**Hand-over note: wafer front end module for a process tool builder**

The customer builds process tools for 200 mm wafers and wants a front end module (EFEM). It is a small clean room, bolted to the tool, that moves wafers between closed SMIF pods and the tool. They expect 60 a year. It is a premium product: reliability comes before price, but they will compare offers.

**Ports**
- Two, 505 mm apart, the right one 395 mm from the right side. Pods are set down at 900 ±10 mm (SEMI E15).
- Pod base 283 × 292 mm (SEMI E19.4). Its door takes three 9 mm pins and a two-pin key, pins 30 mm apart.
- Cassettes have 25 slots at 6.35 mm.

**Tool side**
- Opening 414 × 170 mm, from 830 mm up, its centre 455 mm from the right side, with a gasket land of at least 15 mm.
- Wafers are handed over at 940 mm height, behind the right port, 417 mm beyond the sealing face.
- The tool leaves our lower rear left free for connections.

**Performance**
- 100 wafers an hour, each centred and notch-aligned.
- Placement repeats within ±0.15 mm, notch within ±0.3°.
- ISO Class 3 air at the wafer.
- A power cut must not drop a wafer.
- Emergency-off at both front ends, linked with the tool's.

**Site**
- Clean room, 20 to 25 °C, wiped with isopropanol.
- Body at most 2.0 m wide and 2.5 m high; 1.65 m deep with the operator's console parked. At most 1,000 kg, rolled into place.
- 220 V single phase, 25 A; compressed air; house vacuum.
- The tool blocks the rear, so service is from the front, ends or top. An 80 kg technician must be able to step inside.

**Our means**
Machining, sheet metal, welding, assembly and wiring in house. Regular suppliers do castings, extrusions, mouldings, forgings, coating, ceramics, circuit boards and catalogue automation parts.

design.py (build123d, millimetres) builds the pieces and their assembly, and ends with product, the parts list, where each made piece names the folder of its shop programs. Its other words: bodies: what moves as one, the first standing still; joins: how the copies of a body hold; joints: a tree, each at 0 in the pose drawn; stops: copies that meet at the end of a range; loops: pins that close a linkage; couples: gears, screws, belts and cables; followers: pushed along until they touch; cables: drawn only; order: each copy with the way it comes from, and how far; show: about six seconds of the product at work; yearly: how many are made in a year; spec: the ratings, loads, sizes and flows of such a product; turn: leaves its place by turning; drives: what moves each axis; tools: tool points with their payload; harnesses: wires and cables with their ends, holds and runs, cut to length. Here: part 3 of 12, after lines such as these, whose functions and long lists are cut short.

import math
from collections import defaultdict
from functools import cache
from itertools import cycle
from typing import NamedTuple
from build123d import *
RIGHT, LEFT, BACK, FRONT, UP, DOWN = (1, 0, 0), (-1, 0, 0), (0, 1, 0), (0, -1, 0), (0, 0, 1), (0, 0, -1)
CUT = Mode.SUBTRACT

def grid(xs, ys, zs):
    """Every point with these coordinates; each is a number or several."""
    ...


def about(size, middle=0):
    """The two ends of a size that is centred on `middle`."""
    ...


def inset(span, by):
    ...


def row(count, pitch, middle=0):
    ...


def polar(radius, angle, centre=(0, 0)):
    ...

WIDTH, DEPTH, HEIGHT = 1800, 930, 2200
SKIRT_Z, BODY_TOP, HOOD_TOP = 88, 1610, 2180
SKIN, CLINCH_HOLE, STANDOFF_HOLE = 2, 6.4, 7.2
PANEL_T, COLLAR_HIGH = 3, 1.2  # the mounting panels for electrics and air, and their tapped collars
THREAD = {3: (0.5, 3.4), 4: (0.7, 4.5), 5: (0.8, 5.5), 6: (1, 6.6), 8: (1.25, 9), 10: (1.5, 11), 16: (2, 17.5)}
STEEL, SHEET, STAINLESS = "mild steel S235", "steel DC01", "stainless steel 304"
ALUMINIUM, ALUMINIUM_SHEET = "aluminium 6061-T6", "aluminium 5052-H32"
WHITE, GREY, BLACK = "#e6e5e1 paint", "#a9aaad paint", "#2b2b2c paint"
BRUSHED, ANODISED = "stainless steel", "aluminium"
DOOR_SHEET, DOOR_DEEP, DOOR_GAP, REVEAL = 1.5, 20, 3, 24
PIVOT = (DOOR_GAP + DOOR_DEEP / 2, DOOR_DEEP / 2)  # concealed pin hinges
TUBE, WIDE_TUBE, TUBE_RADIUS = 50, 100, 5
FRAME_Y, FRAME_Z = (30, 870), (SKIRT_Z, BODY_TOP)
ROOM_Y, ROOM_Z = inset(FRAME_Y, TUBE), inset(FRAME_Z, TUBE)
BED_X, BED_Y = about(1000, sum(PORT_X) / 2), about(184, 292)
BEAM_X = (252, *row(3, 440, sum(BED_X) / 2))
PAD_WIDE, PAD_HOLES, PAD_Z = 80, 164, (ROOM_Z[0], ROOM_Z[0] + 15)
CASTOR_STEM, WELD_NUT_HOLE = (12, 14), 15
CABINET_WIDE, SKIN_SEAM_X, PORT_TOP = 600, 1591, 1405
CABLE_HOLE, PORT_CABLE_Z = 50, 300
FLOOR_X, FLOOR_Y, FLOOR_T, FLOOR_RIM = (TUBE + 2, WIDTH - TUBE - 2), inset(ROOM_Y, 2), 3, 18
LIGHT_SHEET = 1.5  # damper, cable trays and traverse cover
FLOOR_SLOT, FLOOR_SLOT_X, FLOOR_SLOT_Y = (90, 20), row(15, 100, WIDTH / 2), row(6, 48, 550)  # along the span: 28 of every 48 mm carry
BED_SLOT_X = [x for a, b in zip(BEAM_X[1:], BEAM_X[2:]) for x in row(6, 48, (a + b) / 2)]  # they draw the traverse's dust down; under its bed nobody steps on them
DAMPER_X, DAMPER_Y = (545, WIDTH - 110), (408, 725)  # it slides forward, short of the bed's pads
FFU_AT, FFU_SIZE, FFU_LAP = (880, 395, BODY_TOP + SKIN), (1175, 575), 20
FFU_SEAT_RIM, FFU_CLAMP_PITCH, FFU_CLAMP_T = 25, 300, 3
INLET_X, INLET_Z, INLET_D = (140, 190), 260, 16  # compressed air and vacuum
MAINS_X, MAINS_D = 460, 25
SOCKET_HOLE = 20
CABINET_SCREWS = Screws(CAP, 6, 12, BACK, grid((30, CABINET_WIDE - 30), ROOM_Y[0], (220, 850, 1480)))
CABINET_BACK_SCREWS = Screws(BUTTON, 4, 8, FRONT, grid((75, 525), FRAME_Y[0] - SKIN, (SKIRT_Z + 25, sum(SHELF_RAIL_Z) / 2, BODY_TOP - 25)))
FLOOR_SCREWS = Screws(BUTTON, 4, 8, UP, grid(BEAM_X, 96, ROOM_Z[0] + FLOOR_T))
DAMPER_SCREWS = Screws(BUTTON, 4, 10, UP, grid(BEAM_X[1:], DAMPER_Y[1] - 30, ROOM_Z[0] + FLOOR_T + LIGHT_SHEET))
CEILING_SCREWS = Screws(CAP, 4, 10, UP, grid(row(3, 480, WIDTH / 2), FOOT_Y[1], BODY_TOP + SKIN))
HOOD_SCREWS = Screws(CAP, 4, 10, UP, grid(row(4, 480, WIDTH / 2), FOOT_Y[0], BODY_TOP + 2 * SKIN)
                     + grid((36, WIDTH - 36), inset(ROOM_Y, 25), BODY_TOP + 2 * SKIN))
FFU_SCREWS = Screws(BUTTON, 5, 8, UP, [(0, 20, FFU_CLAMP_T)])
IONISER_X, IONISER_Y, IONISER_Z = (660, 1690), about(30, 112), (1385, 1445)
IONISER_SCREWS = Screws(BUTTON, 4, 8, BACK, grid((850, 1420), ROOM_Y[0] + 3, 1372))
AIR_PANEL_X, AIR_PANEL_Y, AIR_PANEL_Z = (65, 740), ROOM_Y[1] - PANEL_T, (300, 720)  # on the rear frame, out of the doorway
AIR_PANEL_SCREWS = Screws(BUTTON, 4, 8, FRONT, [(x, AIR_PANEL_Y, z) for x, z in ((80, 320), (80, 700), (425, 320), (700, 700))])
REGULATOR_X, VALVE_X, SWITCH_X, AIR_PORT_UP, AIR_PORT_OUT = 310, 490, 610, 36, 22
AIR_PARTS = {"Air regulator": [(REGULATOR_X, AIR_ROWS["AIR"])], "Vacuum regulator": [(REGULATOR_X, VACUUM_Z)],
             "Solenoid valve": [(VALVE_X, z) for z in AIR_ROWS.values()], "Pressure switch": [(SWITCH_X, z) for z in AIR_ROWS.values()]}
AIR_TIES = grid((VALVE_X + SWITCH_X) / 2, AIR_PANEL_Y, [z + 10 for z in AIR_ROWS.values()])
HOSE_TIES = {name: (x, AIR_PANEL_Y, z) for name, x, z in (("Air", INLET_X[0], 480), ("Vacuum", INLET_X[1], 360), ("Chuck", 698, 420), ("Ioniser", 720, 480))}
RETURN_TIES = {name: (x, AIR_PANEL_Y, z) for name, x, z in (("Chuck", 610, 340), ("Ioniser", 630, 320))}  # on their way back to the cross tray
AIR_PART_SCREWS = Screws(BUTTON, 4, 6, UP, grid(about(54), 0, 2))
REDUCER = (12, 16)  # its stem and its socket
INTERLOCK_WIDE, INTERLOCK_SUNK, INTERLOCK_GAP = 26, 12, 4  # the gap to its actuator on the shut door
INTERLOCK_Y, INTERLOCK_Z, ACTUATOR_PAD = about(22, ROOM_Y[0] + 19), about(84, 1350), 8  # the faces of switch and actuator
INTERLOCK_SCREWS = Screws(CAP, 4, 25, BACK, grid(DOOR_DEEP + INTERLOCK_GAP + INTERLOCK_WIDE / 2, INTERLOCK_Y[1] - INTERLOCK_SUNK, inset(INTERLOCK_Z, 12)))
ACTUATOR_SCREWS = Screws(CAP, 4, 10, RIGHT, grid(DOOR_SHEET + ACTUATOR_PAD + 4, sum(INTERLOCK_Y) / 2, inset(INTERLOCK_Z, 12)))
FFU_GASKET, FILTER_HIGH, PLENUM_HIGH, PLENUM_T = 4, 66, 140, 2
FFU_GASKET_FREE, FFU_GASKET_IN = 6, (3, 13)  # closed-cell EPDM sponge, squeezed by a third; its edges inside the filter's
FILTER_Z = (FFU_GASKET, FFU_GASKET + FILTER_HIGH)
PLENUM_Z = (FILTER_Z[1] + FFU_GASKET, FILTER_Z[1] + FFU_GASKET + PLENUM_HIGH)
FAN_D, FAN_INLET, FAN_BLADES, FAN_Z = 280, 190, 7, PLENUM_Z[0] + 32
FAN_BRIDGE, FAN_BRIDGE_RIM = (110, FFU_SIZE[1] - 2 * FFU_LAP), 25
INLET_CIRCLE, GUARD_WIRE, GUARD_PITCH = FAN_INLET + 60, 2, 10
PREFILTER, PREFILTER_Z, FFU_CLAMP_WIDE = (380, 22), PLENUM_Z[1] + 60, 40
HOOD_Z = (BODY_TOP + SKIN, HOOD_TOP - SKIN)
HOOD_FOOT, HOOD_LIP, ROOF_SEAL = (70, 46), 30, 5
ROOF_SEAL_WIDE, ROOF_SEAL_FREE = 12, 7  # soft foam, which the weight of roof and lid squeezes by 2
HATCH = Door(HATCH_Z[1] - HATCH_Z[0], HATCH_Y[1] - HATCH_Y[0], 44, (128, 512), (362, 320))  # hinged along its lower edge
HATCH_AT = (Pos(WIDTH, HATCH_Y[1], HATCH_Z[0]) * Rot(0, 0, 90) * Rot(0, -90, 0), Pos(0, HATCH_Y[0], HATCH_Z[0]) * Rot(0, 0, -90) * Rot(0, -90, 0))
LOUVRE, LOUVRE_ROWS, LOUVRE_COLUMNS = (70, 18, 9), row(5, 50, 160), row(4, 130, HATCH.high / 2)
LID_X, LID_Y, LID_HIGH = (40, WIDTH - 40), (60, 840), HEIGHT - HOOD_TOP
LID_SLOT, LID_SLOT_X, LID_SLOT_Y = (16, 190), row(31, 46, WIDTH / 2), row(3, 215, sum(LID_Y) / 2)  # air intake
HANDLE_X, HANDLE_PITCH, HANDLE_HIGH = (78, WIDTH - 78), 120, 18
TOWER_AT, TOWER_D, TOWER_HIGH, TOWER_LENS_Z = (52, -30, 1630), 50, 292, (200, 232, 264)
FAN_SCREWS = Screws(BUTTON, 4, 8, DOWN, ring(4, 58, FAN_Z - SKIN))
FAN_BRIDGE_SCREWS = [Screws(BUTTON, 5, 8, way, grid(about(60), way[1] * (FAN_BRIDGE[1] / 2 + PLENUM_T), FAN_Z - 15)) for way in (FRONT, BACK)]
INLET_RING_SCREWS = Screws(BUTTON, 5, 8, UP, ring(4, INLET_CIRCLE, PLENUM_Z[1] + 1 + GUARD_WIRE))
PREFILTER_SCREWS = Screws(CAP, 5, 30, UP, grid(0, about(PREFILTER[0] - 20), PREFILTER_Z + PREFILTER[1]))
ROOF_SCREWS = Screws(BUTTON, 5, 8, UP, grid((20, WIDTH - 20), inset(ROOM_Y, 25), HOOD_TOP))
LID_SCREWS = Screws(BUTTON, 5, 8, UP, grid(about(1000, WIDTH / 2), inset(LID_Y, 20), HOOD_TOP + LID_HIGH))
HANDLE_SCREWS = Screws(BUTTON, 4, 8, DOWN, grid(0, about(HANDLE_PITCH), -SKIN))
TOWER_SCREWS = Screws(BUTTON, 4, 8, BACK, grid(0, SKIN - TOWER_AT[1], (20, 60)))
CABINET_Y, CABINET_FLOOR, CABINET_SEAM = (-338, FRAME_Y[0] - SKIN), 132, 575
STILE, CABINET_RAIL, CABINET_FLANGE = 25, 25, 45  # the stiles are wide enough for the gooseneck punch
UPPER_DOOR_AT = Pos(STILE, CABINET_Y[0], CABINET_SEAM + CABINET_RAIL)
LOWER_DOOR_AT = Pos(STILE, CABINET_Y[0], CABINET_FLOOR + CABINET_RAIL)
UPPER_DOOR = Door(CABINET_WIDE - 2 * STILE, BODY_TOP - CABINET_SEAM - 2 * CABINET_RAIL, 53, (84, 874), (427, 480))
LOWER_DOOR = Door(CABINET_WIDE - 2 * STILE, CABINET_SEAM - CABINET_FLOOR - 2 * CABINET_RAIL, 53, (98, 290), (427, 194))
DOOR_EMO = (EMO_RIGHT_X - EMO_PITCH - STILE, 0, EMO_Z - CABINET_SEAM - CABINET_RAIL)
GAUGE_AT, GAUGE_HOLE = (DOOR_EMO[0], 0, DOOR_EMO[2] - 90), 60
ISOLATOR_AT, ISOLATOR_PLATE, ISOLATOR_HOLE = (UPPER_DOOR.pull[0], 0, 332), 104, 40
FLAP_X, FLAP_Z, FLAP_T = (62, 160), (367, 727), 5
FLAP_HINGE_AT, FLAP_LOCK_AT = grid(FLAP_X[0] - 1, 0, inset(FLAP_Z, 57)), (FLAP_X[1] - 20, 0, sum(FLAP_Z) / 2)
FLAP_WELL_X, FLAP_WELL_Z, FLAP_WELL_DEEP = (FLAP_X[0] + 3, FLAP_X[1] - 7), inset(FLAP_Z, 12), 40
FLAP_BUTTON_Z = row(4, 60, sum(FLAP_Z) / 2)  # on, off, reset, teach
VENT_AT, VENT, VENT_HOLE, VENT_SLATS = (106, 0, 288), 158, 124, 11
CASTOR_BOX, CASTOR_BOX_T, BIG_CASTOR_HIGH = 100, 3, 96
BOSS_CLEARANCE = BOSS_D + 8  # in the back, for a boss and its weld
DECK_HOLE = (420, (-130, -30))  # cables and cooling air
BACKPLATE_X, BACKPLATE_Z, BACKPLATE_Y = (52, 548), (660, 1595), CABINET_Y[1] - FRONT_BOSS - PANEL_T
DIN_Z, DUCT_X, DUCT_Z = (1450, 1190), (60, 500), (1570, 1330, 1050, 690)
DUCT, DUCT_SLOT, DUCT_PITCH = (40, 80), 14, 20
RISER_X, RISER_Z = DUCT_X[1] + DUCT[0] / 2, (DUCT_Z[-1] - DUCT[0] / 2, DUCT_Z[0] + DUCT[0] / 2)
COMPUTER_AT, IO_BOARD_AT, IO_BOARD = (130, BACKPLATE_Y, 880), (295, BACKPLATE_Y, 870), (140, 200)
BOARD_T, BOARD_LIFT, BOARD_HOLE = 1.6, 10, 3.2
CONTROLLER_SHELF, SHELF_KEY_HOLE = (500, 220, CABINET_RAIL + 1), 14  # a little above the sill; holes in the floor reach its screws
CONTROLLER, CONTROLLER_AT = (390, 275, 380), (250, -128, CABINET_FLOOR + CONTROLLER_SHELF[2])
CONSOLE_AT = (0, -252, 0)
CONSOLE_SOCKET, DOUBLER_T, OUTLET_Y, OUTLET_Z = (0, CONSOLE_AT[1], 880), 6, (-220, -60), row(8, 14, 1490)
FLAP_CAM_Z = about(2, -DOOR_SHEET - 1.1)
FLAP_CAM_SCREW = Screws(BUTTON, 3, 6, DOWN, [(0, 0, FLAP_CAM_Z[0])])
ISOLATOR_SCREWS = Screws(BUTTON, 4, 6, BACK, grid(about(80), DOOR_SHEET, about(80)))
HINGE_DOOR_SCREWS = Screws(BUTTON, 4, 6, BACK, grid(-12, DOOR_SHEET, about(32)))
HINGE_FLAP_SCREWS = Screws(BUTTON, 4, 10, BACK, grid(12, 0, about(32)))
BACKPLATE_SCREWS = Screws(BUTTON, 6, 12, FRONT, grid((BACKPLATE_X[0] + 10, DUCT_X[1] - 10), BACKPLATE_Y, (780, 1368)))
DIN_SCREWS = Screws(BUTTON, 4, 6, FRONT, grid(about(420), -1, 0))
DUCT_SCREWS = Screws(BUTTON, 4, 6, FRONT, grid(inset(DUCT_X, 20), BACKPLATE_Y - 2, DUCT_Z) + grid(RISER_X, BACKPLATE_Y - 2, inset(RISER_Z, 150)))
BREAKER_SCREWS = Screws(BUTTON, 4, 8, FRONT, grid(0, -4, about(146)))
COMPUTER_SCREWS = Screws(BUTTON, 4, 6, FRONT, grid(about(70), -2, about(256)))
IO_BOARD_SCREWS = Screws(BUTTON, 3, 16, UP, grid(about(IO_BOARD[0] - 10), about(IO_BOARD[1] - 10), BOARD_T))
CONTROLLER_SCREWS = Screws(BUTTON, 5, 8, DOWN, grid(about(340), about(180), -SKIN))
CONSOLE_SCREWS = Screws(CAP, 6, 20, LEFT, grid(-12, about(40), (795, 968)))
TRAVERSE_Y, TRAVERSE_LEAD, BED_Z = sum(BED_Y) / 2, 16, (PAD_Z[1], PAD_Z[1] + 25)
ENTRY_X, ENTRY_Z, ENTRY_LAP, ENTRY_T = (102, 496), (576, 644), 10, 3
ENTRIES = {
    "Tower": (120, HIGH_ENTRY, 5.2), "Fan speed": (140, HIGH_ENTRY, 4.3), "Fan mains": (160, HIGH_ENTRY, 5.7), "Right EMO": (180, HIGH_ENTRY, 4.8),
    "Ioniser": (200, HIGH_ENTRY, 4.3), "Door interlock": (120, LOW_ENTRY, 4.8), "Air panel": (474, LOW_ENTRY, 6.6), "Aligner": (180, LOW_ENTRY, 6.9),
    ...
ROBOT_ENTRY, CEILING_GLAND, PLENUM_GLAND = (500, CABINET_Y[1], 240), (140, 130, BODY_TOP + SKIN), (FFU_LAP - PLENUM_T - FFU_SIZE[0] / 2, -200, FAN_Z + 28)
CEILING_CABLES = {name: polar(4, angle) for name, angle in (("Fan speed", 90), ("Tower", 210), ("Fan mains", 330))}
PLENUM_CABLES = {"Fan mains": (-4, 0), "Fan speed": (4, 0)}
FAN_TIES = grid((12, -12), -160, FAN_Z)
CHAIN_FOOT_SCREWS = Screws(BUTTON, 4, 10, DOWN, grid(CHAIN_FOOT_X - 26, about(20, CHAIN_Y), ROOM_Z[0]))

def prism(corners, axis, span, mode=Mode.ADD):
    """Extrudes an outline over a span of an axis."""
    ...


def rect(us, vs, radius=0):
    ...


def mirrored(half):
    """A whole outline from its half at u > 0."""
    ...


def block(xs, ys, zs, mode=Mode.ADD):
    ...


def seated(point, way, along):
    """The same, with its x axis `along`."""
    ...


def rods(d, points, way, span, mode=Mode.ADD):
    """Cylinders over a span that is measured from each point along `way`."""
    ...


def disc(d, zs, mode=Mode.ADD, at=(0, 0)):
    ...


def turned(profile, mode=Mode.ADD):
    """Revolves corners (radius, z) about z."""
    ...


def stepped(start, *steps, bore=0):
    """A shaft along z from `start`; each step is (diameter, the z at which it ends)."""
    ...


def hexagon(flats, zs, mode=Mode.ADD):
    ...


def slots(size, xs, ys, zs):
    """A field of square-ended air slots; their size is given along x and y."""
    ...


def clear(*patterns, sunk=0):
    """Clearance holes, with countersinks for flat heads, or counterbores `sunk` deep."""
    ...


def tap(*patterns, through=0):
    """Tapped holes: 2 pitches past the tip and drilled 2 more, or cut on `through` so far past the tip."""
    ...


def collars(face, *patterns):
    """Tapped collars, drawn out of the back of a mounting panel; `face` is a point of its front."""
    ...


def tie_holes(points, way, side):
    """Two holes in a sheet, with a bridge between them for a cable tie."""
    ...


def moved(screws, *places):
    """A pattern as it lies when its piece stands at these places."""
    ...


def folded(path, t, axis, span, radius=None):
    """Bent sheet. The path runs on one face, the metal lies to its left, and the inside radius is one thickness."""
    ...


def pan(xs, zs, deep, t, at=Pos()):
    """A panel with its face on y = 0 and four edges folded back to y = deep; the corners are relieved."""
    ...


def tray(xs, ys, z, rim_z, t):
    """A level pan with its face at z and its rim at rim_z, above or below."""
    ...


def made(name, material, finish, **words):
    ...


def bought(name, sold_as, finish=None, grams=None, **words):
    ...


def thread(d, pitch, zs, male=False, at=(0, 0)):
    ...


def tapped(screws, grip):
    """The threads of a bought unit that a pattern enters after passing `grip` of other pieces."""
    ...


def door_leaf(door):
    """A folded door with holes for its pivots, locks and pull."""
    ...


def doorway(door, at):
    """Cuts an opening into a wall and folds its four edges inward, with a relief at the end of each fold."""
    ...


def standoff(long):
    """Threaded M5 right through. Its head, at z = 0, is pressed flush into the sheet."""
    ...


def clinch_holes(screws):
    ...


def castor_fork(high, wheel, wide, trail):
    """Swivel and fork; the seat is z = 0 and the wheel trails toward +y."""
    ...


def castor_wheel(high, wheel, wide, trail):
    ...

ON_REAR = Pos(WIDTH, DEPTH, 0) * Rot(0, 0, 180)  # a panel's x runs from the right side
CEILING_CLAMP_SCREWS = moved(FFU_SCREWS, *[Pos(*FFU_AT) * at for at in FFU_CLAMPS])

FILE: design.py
@made("Floor", STAINLESS, BRUSHED)
def make_floor():
    level = (ROOM_Z[0], ROOM_Z[0] + FLOOR_T)
    with BuildPart() as floor:
        tray(FLOOR_X, FLOOR_Y, level[0], level[0] + FLOOR_RIM, FLOOR_T)
        for x in BEAM_X[1:]:
            prism(rect(about(PAD_WIDE + 14, x), inset(BED_Y, -7), 6), "Z", level, CUT)
        clear(FLOOR_SCREWS, DAMPER_SCREWS, CHAIN_FOOT_SCREWS)
        slots(FLOOR_SLOT, FLOOR_SLOT_X, FLOOR_SLOT_Y, level)
        slots(FLOOR_SLOT[::-1], BED_SLOT_X, [TRAVERSE_Y], level)
    return floor.part


@made("Floor damper", STAINLESS, BRUSHED)
def make_floor_damper():
    """Shifted forward by up to a slot's width under its three screws, it sets the overpressure."""
    level, hole = (ROOM_Z[0] + FLOOR_T, ROOM_Z[0] + FLOOR_T + LIGHT_SHEET), THREAD[DAMPER_SCREWS.d][1]
    with BuildPart() as damper:
        prism(rect(DAMPER_X, DAMPER_Y, 5), "Z", level)
        for x, y, _ in DAMPER_SCREWS.points:
            prism(rect(about(hole, x), (y - hole / 2, y + hole / 2 + FLOOR_SLOT[1]), 2), "Z", level, CUT)
        slots(FLOOR_SLOT, [x for x in FLOOR_SLOT_X if x > DAMPER_X[0]], FLOOR_SLOT_Y, level)
    return damper.part


@made("Ceiling", SHEET, WHITE)
def make_ceiling():
    """The edges of the filter's opening are folded down, which keeps the seat flat between the clamps."""
    level, bend, low = (BODY_TOP, BODY_TOP + SKIN), 2 * SKIN, BODY_TOP - FFU_SEAT_RIM
    xs, ys = (about(size - 2 * FFU_LAP, at) for size, at in zip(FFU_SIZE, FFU_AT))
    ends = inset(ys, FFU_SEAT_RIM + bend)
    with BuildPart() as ceiling:
        prism(rect((4, WIDTH - 4), (4, DEPTH - 4)), "Z", level)
        block(xs, inset(ys, -bend), level, CUT)
        block(inset(xs, -bend), ends, level, CUT)
        for axis, (a, b), span in (("X", ys, xs), ("Y", xs, ends)):
            folded([(a, low), (a, level[1]), (a - 2 * bend, level[1])], SKIN, axis, inset(span, SKIN))
            folded([(b + 2 * bend, level[1]), (b, level[1]), (b, low)], SKIN, axis, inset(span, SKIN))
        disc(MAINS_D, level, CUT, CEILING_GLAND[:2])
        clear(CEILING_SCREWS, HOOD_SCREWS)
        clinch_holes(CEILING_CLAMP_SCREWS)
    return ceiling.part


# ---------------------------------------------------------------- Pieces: air panel, ioniser and interlock
def air_place(x, z):
    return seated((x, AIR_PANEL_Y, z), FRONT, RIGHT)


@made("Air panel", SHEET, WHITE)
def make_air_panel():
    with BuildPart() as panel:
        prism(rect(AIR_PANEL_X, AIR_PANEL_Z), "Y", (AIR_PANEL_Y, ROOM_Y[1]))
        clear(AIR_PANEL_SCREWS)
        tie_holes([*AIR_TIES, *HOSE_TIES.values()], BACK, RIGHT)
        tie_holes(RETURN_TIES.values(), BACK, UP)
        collars((0, AIR_PANEL_Y, 0), moved(AIR_PART_SCREWS, *[air_place(*p) for spots in AIR_PARTS.values() for p in spots]))
    return panel.part


def air_foot(outlets=0):
    """The bracket and the push-in ports of an air part; z points away from the panel, y up, and the flow runs along x."""
    prism(rect(about(66), about(24), 3), "Z", (0, 2))
    rods(13, [(0, 0, AIR_PORT_UP)], LEFT, (0, AIR_PORT_OUT))
    rods(13, grid(0, outlets, AIR_PORT_UP), RIGHT, (0, AIR_PORT_OUT))
    clear(AIR_PART_SCREWS)


@bought("Air regulator", "filter regulator 1/4, 0.05 to 0.7 MPa, with gauge and bracket", "light grey plastic", 260)
def make_air_regulator():
    with BuildPart() as regulator:
        air_foot()
        block(about(40), about(40), (2, 50))
        rods(36, [(0, 0, 28)], BACK, (-95, 55))
        disc(36, (50, 62))
    return regulator.part


@bought("Vacuum regulator", "vacuum regulator with filter, -1.3 to -100 kPa, 140 l/min, two outlets", "light grey plastic", 180)
def make_vacuum_regulator():
    with BuildPart() as regulator:
        air_foot(about(20))
        block(about(40), about(44), (2, 46))
        rods(32, [(0, 0, 26)], BACK, (-50, 62))
    return regulator.part


@bought("Solenoid valve", "3/2 latching solenoid valve 24 V 1 W, vacuum and air, push-in 6 mm", "light grey plastic", 80)
def make_solenoid_valve():
    with BuildPart() as valve:
        air_foot()
        block(about(18), (-35, 45), (2, 46))
    return valve.part


@bought("Pressure switch", "digital pressure switch 24 V, -100 to 1000 kPa, push-in 6 mm", "black plastic", 45)
def make_pressure_switch():
    with BuildPart() as switch:
        air_foot()
        block(about(30), about(30), (2, 46))
        rods(6, [(0, 0, AIR_PORT_UP)], RIGHT, about(2 * AIR_PORT_OUT), CUT)
    return switch.part


@bought("Bulkhead union", "push-in bulkhead union 8 mm, M16, with clamp nut", "nickel", 30, material="brass C360")
def make_bulkhead_union():
    with BuildPart() as union:
        hexagon(19, (0, 6))
        disc(INLET_D, (-22, 14))
        disc(8, (-22, 14), CUT)
    return union.part


@bought("Plug-in reducer", "push-in reducer, 6 mm stem for a clamp collet, to 4 mm tube", "light grey plastic", 3, material="PA6")
def make_plug_in_reducer():
    with BuildPart() as reducer:
        stepped(-REDUCER[0], (6, 0), (9, REDUCER[1]), bore=3)
        disc(4, (4, REDUCER[1]), CUT)
    return reducer.part


@bought("Tool socket", "panel socket M23, 12 poles, with clamp nut", "nickel", 60)
def make_tool_socket():
    with BuildPart() as socket:
        add(make_robot_socket())
    return socket.part


@bought("Host socket", "RJ45 panel feed-through M20, Cat6, with clamp nut", "black plastic", 25, material="PA6")
def make_host_socket():
    with BuildPart() as socket:
        stepped(-24, (SOCKET_HOLE, 0), (27, 4), (23, 14))
        block(about(12), about(8.5), (0, 14), CUT)
    return socket.part


def gland_body(cables):
    """Its insert closes on each of the cables, at its place."""
    hexagon(30, (0, 6))
    turned([(0, -10), (MAINS_D / 2, -10), (MAINS_D / 2, 10), (15, 10), (15, 30, 6), (0, 30)])
    for name, at in cables.items():
        disc(ENTRIES[name][2], (-10, 30), CUT, at)


@bought("Cable gland", "cable gland M25 with clamp nut and an insert for three cables", "light grey plastic", 20, material="PA6")
def make_cable_gland():
    with BuildPart() as gland:
        gland_body(CEILING_CABLES)
    return gland.part


@bought("Plenum gland", "cable gland M25 with clamp nut and an insert for two cables", "light grey plastic", 20, material="PA6")
def make_plenum_gland():
    with BuildPart() as gland:
        gland_body(PLENUM_CABLES)
    return gland.part


@bought("Mains gland", "cable gland M25 with clamp nut, 9 to 17 mm", "light grey plastic", 20, material="PA6")
def make_mains_gland():
    with BuildPart() as gland:
        gland_body({"Mains": (0, 0)})
    return gland.part


@bought("Ioniser", "ioniser bar 1030 mm, 24 V 10 W, with two brackets", "light grey plastic", 1100)
def make_ioniser():
    with BuildPart() as bar:
        prism(rect(IONISER_Y, IONISER_Z, 8), "X", IONISER_X)
        rods(12, grid(row(16, 60, sum(IONISER_X) / 2), sum(IONISER_Y) / 2, IONISER_Z[0]), DOWN, (0, 8))
        for x, y, z in IONISER_SCREWS.points:
            block(about(24, x), (ROOM_Y[0], y), (z - 8, IONISER_Z[1] - 15))
            block(about(24, x), (y, IONISER_Y[0]), inset(IONISER_Z, 15))
        clear(IONISER_SCREWS)
    return bar.part


@bought("Door interlock", "RFID-coded safety switch 24 V with spacer, two OSSD outputs, PL e, on within 10 mm, off beyond 20", "#e6b91e plastic", 110)
def make_door_interlock():
    with BuildPart() as switch:
        xs = about(INTERLOCK_WIDE, INTERLOCK_SCREWS.points[0][0])
        prism(rect(inset(xs, 1), inset(INTERLOCK_Z, 1), 3), "Y", (ROOM_Y[0], INTERLOCK_Y[0]))
        prism(rect(xs, INTERLOCK_Z, 3), "Y", INTERLOCK_Y)
        clear(INTERLOCK_SCREWS, sunk=INTERLOCK_SUNK)
    return switch.part


@bought("Interlock actuator", "coded RFID tag for a guard door, flat, 84 x 22", "#e6b91e plastic", 22, material="PBT-GF30")
def make_interlock_actuator():
    with BuildPart() as actuator:
        prism(rect(INTERLOCK_Y, INTERLOCK_Z, 3), "X", (DOOR_SHEET + ACTUATOR_PAD, DOOR_DEEP))
        clear(ACTUATOR_SCREWS, sunk=DOOR_DEEP)
    return actuator.part


# ---------------------------------------------------------------- Pieces: fan filter unit
FFU_X, FFU_Y = about(FFU_SIZE[0]), about(FFU_SIZE[1])  # the standard 1175 x 575 unit


@made("Filter gasket", "foam", "black rubber")
def make_filter_gasket():
    with BuildPart() as gasket:
        for by, mode in zip(FFU_GASKET_IN, (Mode.ADD, CUT)):
            block(inset(FFU_X, by), inset(FFU_Y, by), (0, FFU_GASKET_FREE), mode)
    return gasket.part


@bought("ULPA filter", "ULPA filter U16, 1175 x 575 x 66, aluminium frame and face guard", "white plastic", 6500)
def make_ulpa_filter():
    with BuildPart() as pack:
        block(FFU_X, FFU_Y, FILTER_Z)
        for z in FILTER_Z:
            block(inset(FFU_X, FFU_LAP), inset(FFU_Y, FFU_LAP), about(12, z), CUT)
    return pack.part


@made("Plenum", ALUMINIUM_SHEET, ANODISED)
def make_plenum():
    """Its flange lies on the upper gasket. The end walls lap the long ones, so that the corners are shut."""
    t, foot, top = PLENUM_T, PLENUM_Z[0], PLENUM_Z[1] - PLENUM_T
    (xs, ys), (rim_x, rim_y) = ((inset(FFU_X, by), inset(FFU_Y, by)) for by in (FFU_LAP, SKIN))
    with BuildPart() as plenum:
        for axis, span, (a, b), rim in (("X", xs, ys, rim_y), ("Y", ys, xs, rim_x)):
            folded([(rim[0], foot), (a, foot), (a, top), (b, top), (b, foot), (rim[1], foot)], t, axis, inset(span, t))
        wall = inset(PLENUM_Z, 3 * t)  # sealant closes the reliefs above and below
        for x, y, flat in zip(inset(xs, -t / 2), inset(ys, -t / 2), zip(rim_y, inset(ys, -3 * t))):
            block(about(t, x), inset(ys, -t), wall)
            block(inset(xs, 0.2), about(t, y), wall)
            block(rim_x, flat, (foot, foot + t))
        disc(FAN_INLET + 36, PLENUM_Z, CUT)
        clear(*FAN_BRIDGE_SCREWS)
        clinch_holes(INLET_RING_SCREWS)
        rods(MAINS_D, [PLENUM_GLAND], RIGHT, (0, t), CUT)
    return plenum.part


@made("Fan bridge", "galvanised steel DX51D", "zinc steel")
def make_fan_bridge():
    """A channel from wall to wall of the plenum: the fan's lowest mode on it lies at twice its top speed."""
    with BuildPart() as bridge:
        tray(about(FAN_BRIDGE[0]), about(FAN_BRIDGE[1]), FAN_Z, FAN_Z - FAN_BRIDGE_RIM, SKIN)
        clear(FAN_SCREWS)
        tie_holes(FAN_TIES, DOWN, RIGHT)
        for screws in FAN_BRIDGE_SCREWS:
            clinch_holes(screws)
    return bridge.part


@made("Prefilter box", ALUMINIUM_SHEET, ANODISED)
def make_prefilter_box():
    """It holds the prefilter off the inlet ring, so that the fan draws through the whole medium."""
    outside, opening = about(PREFILTER[0] + 20), about(PREFILTER[0] - 40)
    with BuildPart() as box:
        tray(outside, outside, PREFILTER_Z, PLENUM_Z[1], PLENUM_T)  # its corners are welded shut
        prism(rect(opening, opening), "Z", (PREFILTER_Z - PLENUM_T, PREFILTER_Z), CUT)
        clinch_holes(PREFILTER_SCREWS)
    return box.part


FAN = "EC motor with backward-curved impeller 280 mm, 230 V 170 W, 1800 rpm, 0 to 10 V"


@bought("Fan stator", FAN, ANODISED, 1300, threads=tapped(FAN_SCREWS, SKIN))
def make_fan_stator():
    with BuildPart() as stator:
        stepped(FAN_Z, (102, FAN_Z + 14), (70, FAN_Z + 46))
        tap(FAN_SCREWS)
    return stator.part


@bought("Fan impeller", FAN, "dark grey plastic", 1200)
def make_fan_impeller():
    back, tips, eye = FAN_Z + 16, FAN_Z + 66, FAN_INLET / 2 + 3
    with BuildPart() as impeller:
        stepped(FAN_Z + 14.1, (92, back), (FAN_D, back + 2), (92, FAN_Z + 52))
        disc(70.1, (FAN_Z, FAN_Z + 46.1), CUT)
        turned([(eye, tips), (FAN_D / 2, tips), (FAN_D / 2, tips + 2), (eye + 2, tips + 4, 8), (eye + 2, tips + 20), (eye, tips + 20)])
        for k in range(FAN_BLADES):
            blade = [(eye + 1, 0), (120, 20), (FAN_D / 2 - 1, 32), (FAN_D / 2 - 1, 34), (120, 22.5), (eye + 1, 3)]
            prism([polar(r, a + 360 * k / FAN_BLADES) for r, a in blade], "Z", (back, tips))
    return impeller.part


@bought("Inlet ring", "inlet ring for impeller 280 mm", "zinc steel", 220)
def make_inlet_ring():
    top, r = PLENUM_Z[1], FAN_INLET / 2
    with BuildPart() as inlet:
        turned([(r, top - 25), (r + 1, top - 25), (r + 1, top, 15), (r + 40, top), (r + 40, top + 1), (r, top + 1, 16)])
        clear(INLET_RING_SCREWS)
    return inlet.part


@bought("Fan guard", "guard grille for impeller 280 mm, gaps of 8 mm to ISO 13857", "zinc steel", 130)
def make_fan_guard():
    top = INLET_RING_SCREWS.points[0][2]
    with BuildPart() as guard:
        with BuildSketch(Plane.XY.offset(top)):
            for radius in range(FAN_INLET // 2 + 2 * GUARD_PITCH, GUARD_PITCH, -GUARD_PITCH):
                Circle(radius)
                Circle(radius - GUARD_WIRE, mode=CUT)
            for angle in about(90):
                Rectangle(INLET_CIRCLE, 2 * GUARD_WIRE, rotation=angle)
            with Locations(*[spot[:2] for spot in INLET_RING_SCREWS.points], (0, 0)):
                Circle(GUARD_PITCH / 2)
        extrude(amount=-GUARD_WIRE)
        clear(INLET_RING_SCREWS)
    return guard.part


@bought("Prefilter", "prefilter G4, 380 x 380 x 22", "white plastic", 450)
def make_prefilter():
    with BuildPart() as prefilter:
        block(about(PREFILTER[0]), about(PREFILTER[0]), (PREFILTER_Z, PREFILTER_Z + PREFILTER[1]))
        for z in (PREFILTER_Z, PREFILTER_Z + PREFILTER[1]):
            block(about(PREFILTER[0] - 40), about(PREFILTER[0] - 40), about(12, z), CUT)
        clear(PREFILTER_SCREWS)
    return prefilter.part


@made("Filter clamp", STAINLESS, BRUSHED)
def make_filter_clamp():
    """Reaches over the plenum's flange; with its foot down on the ceiling, both gaskets have their squeeze."""
    lip, top = FFU_LAP - 2 * PLENUM_T, PLENUM_Z[0] + PLENUM_T
    with BuildPart() as clamp:
        folded([(-lip, top), (0, top), (0, 0), (31, 0)], FFU_CLAMP_T, "X", about(FFU_CLAMP_WIDE))
        clear(FFU_SCREWS)
    return clamp.part

# ---------------------------------------------------------------- Pieces: hood and light tower
@made("Hood front", SHEET, WHITE)
def make_hood_front():
    top = HOOD_Z[1] - ROOF_SEAL
    with BuildPart() as front:
        folded([(HOOD_LIP, top), (0, top), (0, HOOD_Z[0]), (HOOD_FOOT[0], HOOD_Z[0])], SKIN, "X", (SKIN, WIDTH - SKIN))
        clear(HOOD_SCREWS, moved(TOWER_SCREWS, Pos(*TOWER_AT)))
        rods(12, [(TOWER_AT[0], 0, TOWER_AT[2] + 40)], BACK, (0, SKIN), CUT)
    return front.part


def hood_end(xs, hatch_at):
    """xs: the outer face, the edge of the foot and the edge of the lip."""
    path = [(xs[2], HOOD_Z[1]), (xs[0], HOOD_Z[1]), (xs[0], HOOD_Z[0]), (xs[1], HOOD_Z[0])]
    inward = 1 if xs[1] > xs[0] else -1
    folded(path[::inward], SKIN, "Y", (ROOM_Y[0], FRAME_Y[1]))
    block((xs[0], xs[0] + inward * SKIN), (0, ROOM_Y[0] - SKIN), HOOD_Z)
    block((xs[0], xs[0] + inward * SKIN), (0, ROOM_Y[0]), inset(HOOD_Z, 2.5 * SKIN))
    doorway(HATCH, hatch_at)
    clear(HOOD_SCREWS)
    clinch_holes(ROOF_SCREWS)


@made("Hood right end", SHEET, WHITE)
def make_hood_right_end():
    with BuildPart() as end:
        hood_end((WIDTH, WIDTH - HOOD_FOOT[1], WIDTH - HOOD_LIP), HATCH_AT[0])
    return end.part


@made("Hood left end", SHEET, WHITE)
def make_hood_left_end():
    with BuildPart() as end:
        hood_end((0, HOOD_FOOT[1], HOOD_LIP), HATCH_AT[1])
    return end.part


@made("Hood rear", SHEET, WHITE)
def make_hood_rear():
    with BuildPart() as rear:
        pan((0, WIDTH), (HOOD_Z[0], HOOD_Z[1] - ROOF_SEAL), DEPTH - FRAME_Y[1], SKIN, ON_REAR)
    return rear.part


@made("Roof seal", "foam", "black rubber")
def make_roof_seal():
    with BuildPart() as seal:
        block(about(WIDTH - 2 * SKIN - 1), about(ROOF_SEAL_WIDE), (0, ROOF_SEAL_FREE))
    return seal.part


@made("Roof", SHEET, WHITE)
def make_roof():
    with BuildPart() as roof:
        prism(rect((0, WIDTH), (0, DEPTH), 2), "Z", (HOOD_Z[1], HOOD_TOP))
        prism(rect(inset(LID_X, 24), inset(LID_Y, 40), 10), "Z", (HOOD_Z[1], HOOD_TOP), CUT)
        clear(ROOF_SCREWS)
        rods(STANDOFF_HOLE, LID_SCREWS.points, DOWN, (LID_HIGH, LID_HIGH + SKIN), CUT)
    return roof.part


AT_HANDLES = [Pos(x, sum(LID_Y) / 2, HOOD_TOP + LID_HIGH) for x in HANDLE_X]


@made("Roof lid", SHEET, WHITE)
def make_roof_lid():
    """Lifts off for a filter change."""
    with BuildPart() as lid:
        tray(LID_X, LID_Y, HOOD_TOP + LID_HIGH, HOOD_TOP, SKIN)
        clear(LID_SCREWS, moved(HANDLE_SCREWS, *AT_HANDLES))
        slots(LID_SLOT, LID_SLOT_X, LID_SLOT_Y, (HOOD_TOP, HEIGHT))
    return lid.part


@bought("Lid spacer", "self-clinching standoff M5 x 20", "zinc steel", 3.5, material=STEEL, threads=[thread(5, 0.8, (-LID_HIGH, 0))])
def make_lid_spacer():
    with BuildPart() as spacer:
        standoff(LID_HIGH)
    return spacer.part


@bought("Lid handle", "low bow handle, M4 at 120", BRUSHED, 60, threads=tapped(HANDLE_SCREWS, SKIN))
def make_lid_handle():
    high, half = HANDLE_HIGH, HANDLE_PITCH / 2
    with BuildPart() as handle:
        prism(mirrored([(half - 7, high - 4, 3), (half - 7, 0), (half + 8, 0), (half + 8, high, 6)]), "X", about(24))
        tap(HANDLE_SCREWS)
    return handle.part


@made("Hood hatch", SHEET, WHITE)
def make_hood_hatch():
    """Twenty punched louvres, open downward."""
    long, wide, high = LOUVRE

    def hood(base):
        with BuildPart() as form:
            prism([(-wide / 2, base), (-wide / 2, base - high), (wide / 2, base)], "Z", about(long))
            prism([(base, -long / 2), (base, long / 2), (base - high, long / 2 - high), (base - high, high - long / 2)], "X", about(wide), Mode.INTERSECT)
        return form.part

    outside, inside = hood(0), hood(DOOR_SHEET)
    with BuildPart() as hatch:
        door_leaf(HATCH)
        with Locations(*grid(LOUVRE_ROWS, 0, LOUVRE_COLUMNS)):
            add(outside)
            add(inside, mode=CUT)
    return hatch.part


TOWER = "signal tower 50 mm, three LED tiers and buzzer, 24 V 4 W, wall bracket"


@bought("Tower body", TOWER, "#bdbdbd plastic", 380, threads=tapped(TOWER_SCREWS, SKIN))
def make_tower_body():
    r = TOWER_D / 2
    with BuildPart() as body:
        turned([(0, 36), (r - 6, 36), (r, 64), (r, 96), (r - 1, 97), (r, 98), (r, TOWER_HIGH, 5), (0, TOWER_HIGH)])
        prism([(-18, 0, 8), (-TOWER_AT[1], 0), (-TOWER_AT[1], 76), (-18, 50)], "X", about(38))
        rods(20, [(0, 10, 42)], RIGHT, about(46))
        block(about(12), (-r, 3 - r), (122, 140), CUT)
        for z in TOWER_LENS_Z:
            turned(rect((r - 4, r + 1), about(16, z)), CUT)
        tap(TOWER_SCREWS)
    return body.part


def tower_lens(z):
    turned(rect((TOWER_D / 2 - 4, TOWER_D / 2 + 0.5), about(16, z)))


@bought("Green lens", TOWER, "#3fa24a plastic", 15)
def make_green_lens():
    with BuildPart() as lens:
        tower_lens(TOWER_LENS_Z[0])
    return lens.part


@bought("Amber lens", TOWER, "#dcb030 plastic", 15)
def make_amber_lens():
    with BuildPart() as lens:
        tower_lens(TOWER_LENS_Z[1])
    return lens.part


@bought("Red lens", TOWER, "#9c1c22 plastic", 15)
def make_red_lens():
    with BuildPart() as lens:
        tower_lens(TOWER_LENS_Z[2])
    return lens.part


# ---------------------------------------------------------------- Pieces: electrical cabinet
def cabinet_side():
    """The left wall: a rear flange, and a stile with its reveal beside each door."""
    front, back = CABINET_Y
    with BuildPart() as side:
        folded([(CABINET_FLANGE, back), (0, back), (0, front + 2 * SKIN)], SKIN, "Z", FRAME_Z)
        for door, at in ((UPPER_DOOR, UPPER_DOOR_AT), (LOWER_DOOR, LOWER_DOOR_AT)):
            folded([(0, front + STILE), (0, front), (STILE, front), (STILE, front + REVEAL)], SKIN, "Z", (at.position.Z, at.position.Z + door.high))
    return side.part


@made("Cabinet left side", SHEET, WHITE)
def make_cabinet_left_side():
    with BuildPart() as side:
        add(cabinet_side())
        clear(moved(CONSOLE_SCREWS, Pos(*CONSOLE_AT)))
        rods(MAINS_D, [CONSOLE_SOCKET], RIGHT, (0, SKIN), CUT)
        for z in OUTLET_Z:
            prism(rect(OUTLET_Y, about(6, z), 2.5), "X", (0, SKIN), CUT)
    return side.part


@made("Cabinet right side", SHEET, WHITE)
def make_cabinet_right_side():
    with BuildPart() as side:
        add(cabinet_side())
        mirror(about=Plane.YZ.offset(CABINET_WIDE / 2), mode=Mode.REPLACE)
    return side.part


def cabinet_deck():
    """A level plate with a door rail and its reveal folded up in front; the origin lies under it, on the centre line."""
    front, back = CABINET_Y
    path = [(front + REVEAL, CABINET_RAIL), (front, CABINET_RAIL), (front, 0), (back - 2 * SKIN, 0)]
    folded(path, SKIN, "X", about(CABINET_WIDE - 2 * SKIN))
    rods(STANDOFF_HOLE, grid(about(UPPER_DOOR.wide - 2 * PIVOT[0]), front + PIVOT[1], CABINET_RAIL), DOWN, (0, SKIN), CUT)


@made("Cabinet roof", SHEET, WHITE)
def make_cabinet_roof():
    with BuildPart() as roof:
        cabinet_deck()
    return roof.part


@made("Cabinet deck", SHEET, WHITE)
def make_cabinet_deck():
    with BuildPart() as deck:
        cabinet_deck()
        prism(rect(about(DECK_HOLE[0]), DECK_HOLE[1], 15), "Z", (0, SKIN), CUT)
    return deck.part


@made("Cabinet floor", SHEET, WHITE)
def make_cabinet_floor():
    with BuildPart() as floor:
        cabinet_deck()
        rods(SHELF_KEY_HOLE, moved(CONTROLLER_SCREWS, Pos(CONTROLLER_AT[0] - CABINET_WIDE / 2, CONTROLLER_AT[1], SKIN)).points, UP, (0, SKIN), CUT)
    return floor.part


@made("Controller shelf", SHEET, WHITE)
def make_controller_shelf():
    """The controller slides off it over the sill, with 12 mm to spare in the lower door's opening."""
    (front, back), top = about(CONTROLLER_SHELF[1], CONTROLLER_AT[1]), CONTROLLER_AT[2]
    with BuildPart() as shelf:
        folded([(back, CABINET_FLOOR + SKIN), (back, top), (front, top), (front, CABINET_FLOOR + SKIN)], SKIN, "X", about(CONTROLLER_SHELF[0], CABINET_WIDE / 2))
        clear(moved(CONTROLLER_SCREWS, Pos(*CONTROLLER_AT)))
    return shelf.part


@made("Cabinet back", SHEET, WHITE)
def make_cabinet_back():
    """It is also the chamber's front wall on the left."""
    with BuildPart() as back:
        prism(rect((0, CABINET_WIDE), FRAME_Z, 2), "Y", (CABINET_Y[1], FRAME_Y[0]))
        rods(CABLE_HOLE, [ROBOT_ENTRY], BACK, (0, SKIN), CUT)
        prism(rect(inset(ENTRY_X, ENTRY_LAP), inset(ENTRY_Z, ENTRY_LAP), 5), "Y", (CABINET_Y[1], FRAME_Y[0]), CUT)
        rods(BOSS_CLEARANCE, CABINET_SCREWS.points, FRONT, (TUBE, TUBE + SKIN), CUT)
        clear(CABINET_BACK_SCREWS)
    return back.part


@made("Console doubler", STEEL, WHITE)
def make_console_doubler():
    """Spreads the console's moment over the cabinet's side."""
    with BuildPart() as doubler:
        prism(rect(about(100), (CABINET_SEAM + 20, 1200), 6), "X", (SKIN, SKIN + DOUBLER_T))
        rods(MAINS_D, [(0, 0, CONSOLE_SOCKET[2])], RIGHT, (0, 10), CUT)
        tap(CONSOLE_SCREWS, through=6)
    return doubler.part


@made("Castor box", SHEET, WHITE)
def make_castor_box():
    with BuildPart() as box:
        tray(about(CASTOR_BOX), about(CASTOR_BOX), 0, CABINET_FLOOR - BIG_CASTOR_HIGH, CASTOR_BOX_T)
        disc(WELD_NUT_HOLE, (0, CASTOR_BOX_T), CUT)
    return box.part


@bought("Weld nut", "hexagon weld nut M12, unplated, to DIN 929", "steel", 14, material=STEEL, threads=[thread(CASTOR_STEM[0], 1.75, (-1.25, 8.75))])
def make_weld_nut():
    with BuildPart() as nut:
        hexagon(19, (0, 8.75))
        disc(WELD_NUT_HOLE - 0.2, (-1.25, 0))
        disc(CASTOR_STEM[0], (-1.25, 8.75), CUT)
    return nut.part


BIG_CASTOR = "swivel castor 75 x 46 with M12 stem, 250 kg"


@bought("Big castor fork", BIG_CASTOR, "zinc steel", 380, material=STEEL, threads=[thread(CASTOR_STEM[0], 1.75, (0, CASTOR_STEM[1]), male=True)])
def make_big_castor_fork():
    with BuildPart() as fork:
        castor_fork(BIG_CASTOR_HIGH, 75, 46, 22)
        disc(CASTOR_STEM[0], (0, CASTOR_STEM[1]))
    return fork.part


@bought("Big castor wheel", BIG_CASTOR, "#303030 plastic", 210, material="PA6")
def make_big_castor_wheel():
    with BuildPart() as wheel:
        castor_wheel(BIG_CASTOR_HIGH, 75, 46, 22)
    return wheel.part


@made("Upper door", SHEET, WHITE)
def make_upper_door():
    with BuildPart() as door:
        door_leaf(UPPER_DOOR)
        for d, at in ((22.3, DOOR_EMO), (GAUGE_HOLE, GAUGE_AT), (ISOLATOR_HOLE, ISOLATOR_AT)):
            rods(d, [at], BACK, (0, DOOR_SHEET), CUT)
        prism(rect(FLAP_WELL_X, FLAP_WELL_Z, 2), "Y", (0, DOOR_SHEET), CUT)
        clear(moved(ISOLATOR_SCREWS, Pos(*ISOLATOR_AT)), moved(HINGE_DOOR_SCREWS, *[Pos(*p) for p in FLAP_HINGE_AT]))
    return door.part


@made("Lower door", SHEET, WHITE)
def make_lower_door():
    with BuildPart() as door:
        door_leaf(LOWER_DOOR)
        block(about(VENT_HOLE, VENT_AT[0]), (0, DOOR_SHEET), about(VENT_HOLE, VENT_AT[2]), CUT)
    return door.part


@made("Switch well", SHEET, WHITE)
def make_switch_well():
    """The recess behind the smoked flap; it is wider on the lock's side, where the cam turns."""
    with BuildPart() as well:
        pan((-FLAP_WELL_X[1] - 14, DOOR_SHEET - FLAP_WELL_X[0]), inset(FLAP_WELL_Z, -DOOR_SHEET), FLAP_WELL_DEEP, DOOR_SHEET,
            Pos(0, DOOR_SHEET + FLAP_WELL_DEEP, 0) * Rot(0, 0, 180))
        rods(22.3, grid(sum(FLAP_WELL_X) / 2, FLAP_WELL_DEEP, FLAP_BUTTON_Z), BACK, (0, DOOR_SHEET), CUT)
    return well.part


@bought("Push button", "illuminated push button 22 mm, 24 V, with clamp nut", "green plastic", 35)
def make_push_button():
    with BuildPart() as button:
        stepped(-40, (22.3, 0), (29, 6), (22, 9))
    return button.part


@made("Switch flap", "polycarbonate", "#454545 plastic")
def make_switch_flap():
    with BuildPart() as flap:
        prism(rect(FLAP_X, FLAP_Z, 1), "Y", (-FLAP_T, 0))
        rods(16, [FLAP_LOCK_AT], FRONT, (0, FLAP_T), CUT)
        clear(moved(HINGE_FLAP_SCREWS, *[Pos(*p) for p in FLAP_HINGE_AT]))
    return flap.part


FLAP_HINGE = "stepped butt hinge 40 x 52, tapped M4 from behind"
FLAP_PIN_Y = -FLAP_T - 6


@bought("Hinge fixed leaf", FLAP_HINGE, BRUSHED, 35, threads=tapped(HINGE_DOOR_SCREWS, DOOR_SHEET))
def make_hinge_fixed_leaf():
    with BuildPart() as leaf:
        prism(rect((-20, 0), about(52), 2), "Y", (FLAP_PIN_Y, 0))
        disc(9, about(52), at=(0, FLAP_PIN_Y))
        block(about(9.4), (FLAP_PIN_Y - 5, 0), about(24.4), CUT)
        disc(4, about(52), at=(0, FLAP_PIN_Y))
        tap(HINGE_DOOR_SCREWS)
    return leaf.part


@bought("Hinge moving leaf", FLAP_HINGE, BRUSHED, 25, threads=tapped(HINGE_FLAP_SCREWS, FLAP_T))
def make_hinge_moving_leaf():
    with BuildPart() as leaf:
        prism(rect((4.7, 20), about(52), 2), "Y", (FLAP_PIN_Y, -FLAP_T))
        block((0, 6), (FLAP_PIN_Y, FLAP_PIN_Y + 4.5), about(24))
        disc(9, about(24), at=(0, FLAP_PIN_Y))
        disc(4.1, about(24), CUT, (0, FLAP_PIN_Y))
        tap(HINGE_FLAP_SCREWS, through=2)
    return leaf.part


FLAP_LOCK = "miniature cam lock 16 mm with clamp nut, inner stops and detent"


@bought("Flap lock housing", FLAP_LOCK, "chrome", 12)
def make_flap_lock_housing():
    """z points out of the door, whose face is z = 0."""
    with BuildPart() as housing:
        turned([(5.05, 0), (8, 0), (8, FLAP_T), (11, FLAP_T), (9, FLAP_T + 4), (5.05, FLAP_T + 4)])
    return housing.part


@bought("Flap lock barrel", FLAP_LOCK, "chrome", 8, threads=tapped(FLAP_CAM_SCREW, 2))
def make_flap_lock_barrel():
    with BuildPart() as barrel:
        stepped(FLAP_CAM_Z[1], (13, -0.05), (10, FLAP_T + 4.05), (13, FLAP_T + 5))
        block(about(6), about(6), (FLAP_CAM_Z[0] + 0.2, FLAP_CAM_Z[1]))
        block(about(1.5), about(7), (FLAP_T + 2, FLAP_T + 5), CUT)
        tap(FLAP_CAM_SCREW)
    return barrel.part


@bought("Flap lock cam", "flat cam 20 mm, 6 mm square drive", "zinc steel", 4)
def make_flap_lock_cam():
    with BuildPart() as cam:
        prism(rect((-6, 20), about(12), 5), "Z", FLAP_CAM_Z)
        block(about(6.05), about(6.05), FLAP_CAM_Z, CUT)
    return cam.part


@bought("Pressure gauge", "differential pressure transmitter 0 to 25 Pa, 4 to 20 mA, with cover and clamp ring", "#c9cacc plastic", 320)
def make_pressure_gauge():
    with BuildPart() as gauge:
        turned([(0, -45), (GAUGE_HOLE / 2, -45), (GAUGE_HOLE / 2, 0), (43, 0), (43, 42, 2), (40, 42), (40, 62, 3), (0, 62)])
    return gauge.part


ISOLATOR = "door-coupling rotary handle, lockable, with inner stops and detent"


@bought("Isolator plate", ISOLATOR, "#bfbfbd plastic", 150, threads=tapped(ISOLATOR_SCREWS, DOOR_SHEET))
def make_isolator_plate():
    with BuildPart() as plate:
        prism(rect(about(ISOLATOR_PLATE), about(ISOLATOR_PLATE), 5), "Y", (-10, 0))
        rods(92, [(0, 0, 0)], FRONT, (10, 22))
        rods(30.1, [(0, 0, 0)], FRONT, (0, 22), CUT)
        tap(ISOLATOR_SCREWS)
    return plate.part


@bought("Isolator knob", ISOLATOR, "#a4a4a4 plastic", 90)
def make_isolator_knob():
    with BuildPart() as knob:
        rods(72, [(0, 0, 0)], FRONT, (22.1, 46))
        rods(66, [(0, 0, 0)], FRONT, (26, 46), CUT)
        prism(rect(about(74), about(18), 3), "Y", (-48, -24))
        rods(30, [(0, 0, 0)], FRONT, (-1, 24))
        rods(36, [(0, 0, 0)], BACK, (0.1, 18))
        rods(18, [(0, 0, 0)], BACK, (4, 18), CUT)
        block(about(36), (6, 18), about(8), CUT)
    return knob.part


BREAKER = "main circuit breaker 2-pole 25 A with rotary mechanism, detent and 8 mm shaft"


@bought("Main breaker", BREAKER, "dark grey plastic", 900)
def make_main_breaker():
    with BuildPart() as breaker:
        block(about(76), (-4, 0), about(162))
        block(about(76), (-70, 0), about(130))
        block(about(70), (-115, -70), about(90))
        rods(24.1, [(0, 0, 0)], FRONT, (95, 115), CUT)
        clear(BREAKER_SCREWS)
    return breaker.part


@bought("Breaker shaft", BREAKER, "zinc steel", 130)
def make_breaker_shaft():
    with BuildPart() as shaft:
        rods(24, [(0, 0, 0)], FRONT, (95.05, 130))
        block(about(8), (CABINET_Y[0] - BACKPLATE_Y + 8, -130), about(8))
        rods(4, [(0, CABINET_Y[0] - BACKPLATE_Y + 13, 0)], RIGHT, about(34))  # the cross pin enters the handle's slot as the door shuts
    return shaft.part


@bought("Filter fan", "filter fan 158 mm, 24 V 6 W, 60 m3/h, clip-in", "#a79d94 plastic", 520)
def make_filter_fan():
    half = VENT / 2
    with BuildPart() as fan:
        prism([(0, -half), (0, half), (-12, half), (-24, half - 18), (-24, -half + 10), (-18, -half)], "X", about(VENT))
        block(about(VENT_HOLE), (0, 55), about(VENT_HOLE))
        for z in row(VENT_SLATS, 11.5, -3):
            prism([(-25, z - 4), (-12, z + 3), (-12, z + 9), (-25, z + 2)], "X", about(VENT - 8), CUT)
    return fan.part


IO_BOARD_PLACE = Pos(*IO_BOARD_AT) * Rot(90, 0, 0) * Pos(0, 0, BOARD_LIFT)
BREAKER_PLACE = Pos(STILE + ISOLATOR_AT[0], BACKPLATE_Y, CABINET_SEAM + CABINET_RAIL + ISOLATOR_AT[2])
AT_DIN_RAILS = [Pos(sum(DUCT_X) / 2, BACKPLATE_Y, z) for z in DIN_Z]


@made("Backplate", "galvanised steel DX51D", "zinc steel")
def make_backplate():
    with BuildPart() as plate:
        prism(rect(BACKPLATE_X, BACKPLATE_Z), "Y", (BACKPLATE_Y, BACKPLATE_Y + PANEL_T))
        clear(BACKPLATE_SCREWS)
        collars((0, BACKPLATE_Y, 0), moved(DIN_SCREWS, *AT_DIN_RAILS), DUCT_SCREWS, moved(BREAKER_SCREWS, BREAKER_PLACE),
                moved(COMPUTER_SCREWS, Pos(*COMPUTER_AT)), moved(IO_BOARD_SCREWS, IO_BOARD_PLACE))
    return plate.part


@bought("DIN rail", "top-hat rail EN 60715, 35 x 7.5 x 440", "zinc steel", 160, material=STEEL)
def make_din_rail():
    with BuildPart() as rail:
        half = [(13.5, 0), (13.5, -6.5), (17.5, -6.5), (17.5, -7.5), (12.5, -7.5), (12.5, -1)]
        prism([(y, z) for z, y in mirrored(half)], "X", about(DUCT_X[1] - DUCT_X[0]))
        clear(DIN_SCREWS)
    return rail.part


@bought("Wire duct", "slotted wire duct 40 x 80, cut to four rows of 440 and a riser of 920", "grey plastic", 1160, material="PVC")
def make_wire_duct():
    """Where a row meets the riser, the fingers are broken out to let the cables bend."""
    (wide, deep), long = DUCT, DUCT_X[1] - DUCT_X[0]
    outside, inside = ((BACKPLATE_Y - deep, BACKPLATE_Y - t) for t in (0, 2))
    with BuildPart() as duct:
        block(about(wide, RISER_X), outside, RISER_Z)
        block(about(wide - 4, RISER_X), inside, RISER_Z, CUT)
        for z in DUCT_Z:
            block(DUCT_X, outside, about(wide, z))
            block(DUCT_X, inside, about(wide - 4, z), CUT)
            block((DUCT_X[1] - 2 * DUCT_PITCH, RISER_X), inside, about(wide + 60, z), CUT)
        with Locations(*grid(row(long // DUCT_PITCH - 1, DUCT_PITCH, sum(DUCT_X) / 2), BACKPLATE_Y - 10 - deep / 2, DUCT_Z)):
            Box(DUCT_SLOT, deep, wide, mode=CUT)
        clear(DUCT_SCREWS)
    return duct.part


def din_case(wide, high, deep, nose=0):
    """A case that clips on a top-hat rail; the rail's back is y = 0."""
    block(about(wide), (-deep + nose, -4), about(high))
    block(about(wide), (-deep, -4), about(45))
    block(about(wide), (-7.5, -6.5), about(35), CUT)
    block(about(wide), (-6.5, 0), about(34), CUT)


def screw_wells(count, pitch, y, apart):
    """A driver reaches the upper and the lower terminals through these."""
    with Locations(*grid(row(count, pitch), y, about(apart))):
        Box(0.55 * min(pitch, 12), 10, 6, mode=CUT)


def side_vents(wide, ys, zs):
    """Cooling slots along y in both sides of a case."""
    with Locations(*grid(about(wide), sum(ys) / 2, zs)):
        Box(4, ys[1] - ys[0], 4, mode=CUT)


@bought("Circuit breaker", "miniature circuit breaker 2-pole C8, 230 V, rail clip", "light grey plastic", 230, material="PA6")
def make_circuit_breaker():
    with BuildPart() as breaker:
        din_case(36, 85, 76, 24)
        screw_wells(2, 18, -52, 64)
        prism([(-76, -9), (-76, 3), (-85, 10, 1), (-88, 5, 1)], "X", about(30))  # toggle
        rods(4, grid(about(18), -28, 42.5), DOWN, (0, 12), CUT)
    return breaker.part


@bought("Comb busbar", "insulated comb busbar 2-pole 63 A, four pins to clamp in the breakers, with feed terminals", "light grey plastic", 50)
def make_comb_busbar():
    """The upper terminals of two breakers clamp its pins."""
    with BuildPart() as busbar:
        block(about(70), (-36, -20), (42.5, 52))
        block(about(24), (-38, -18), (42.5, 62))
        rods(4, grid(row(4, 18), -28, 42.5), DOWN, (0, 11))
    return busbar.part


@bought("Contactor", "contactor 4-pole 25 A (also DC-1 at 24 V), coil 24 V 5 W, mirror contact, rail clip", "dark grey plastic", 480, material="PA6")
def make_contactor():
    with BuildPart() as contactor:
        din_case(45, 85, 102, 20)
        screw_wells(4, 10, -82, 66)
        block(about(16), about(6, -102), about(9), CUT)  # armature window
    return contactor.part


@bought("Safety relay", "configurable safety relay, 16 inputs, instant and delayed outputs, 8 A contacts, 24 V 3 W, PL e, rail clip", "#e6b91e plastic", 210, material="PA6")
def make_safety_relay():
    with BuildPart() as relay:
        din_case(45, 100, 120, 18)
        screw_wells(5, 7.5, -102, 76)
        block(about(30), about(2, -120), about(30), CUT)  # status lamps
    return relay.part


@bought("Safety expansion", "expansion module of the safety relay on its rail bus, 12 inputs, 4 safe outputs 0.5 A, 24 V 2 W, PL e, rail clip", "#e6b91e plastic", 120, material="PA6")
def make_safety_expansion():
    with BuildPart() as module:
        din_case(25, 100, 120, 18)
        block(about(14), about(2, -120), about(30), CUT)  # status lamps
    return module.part
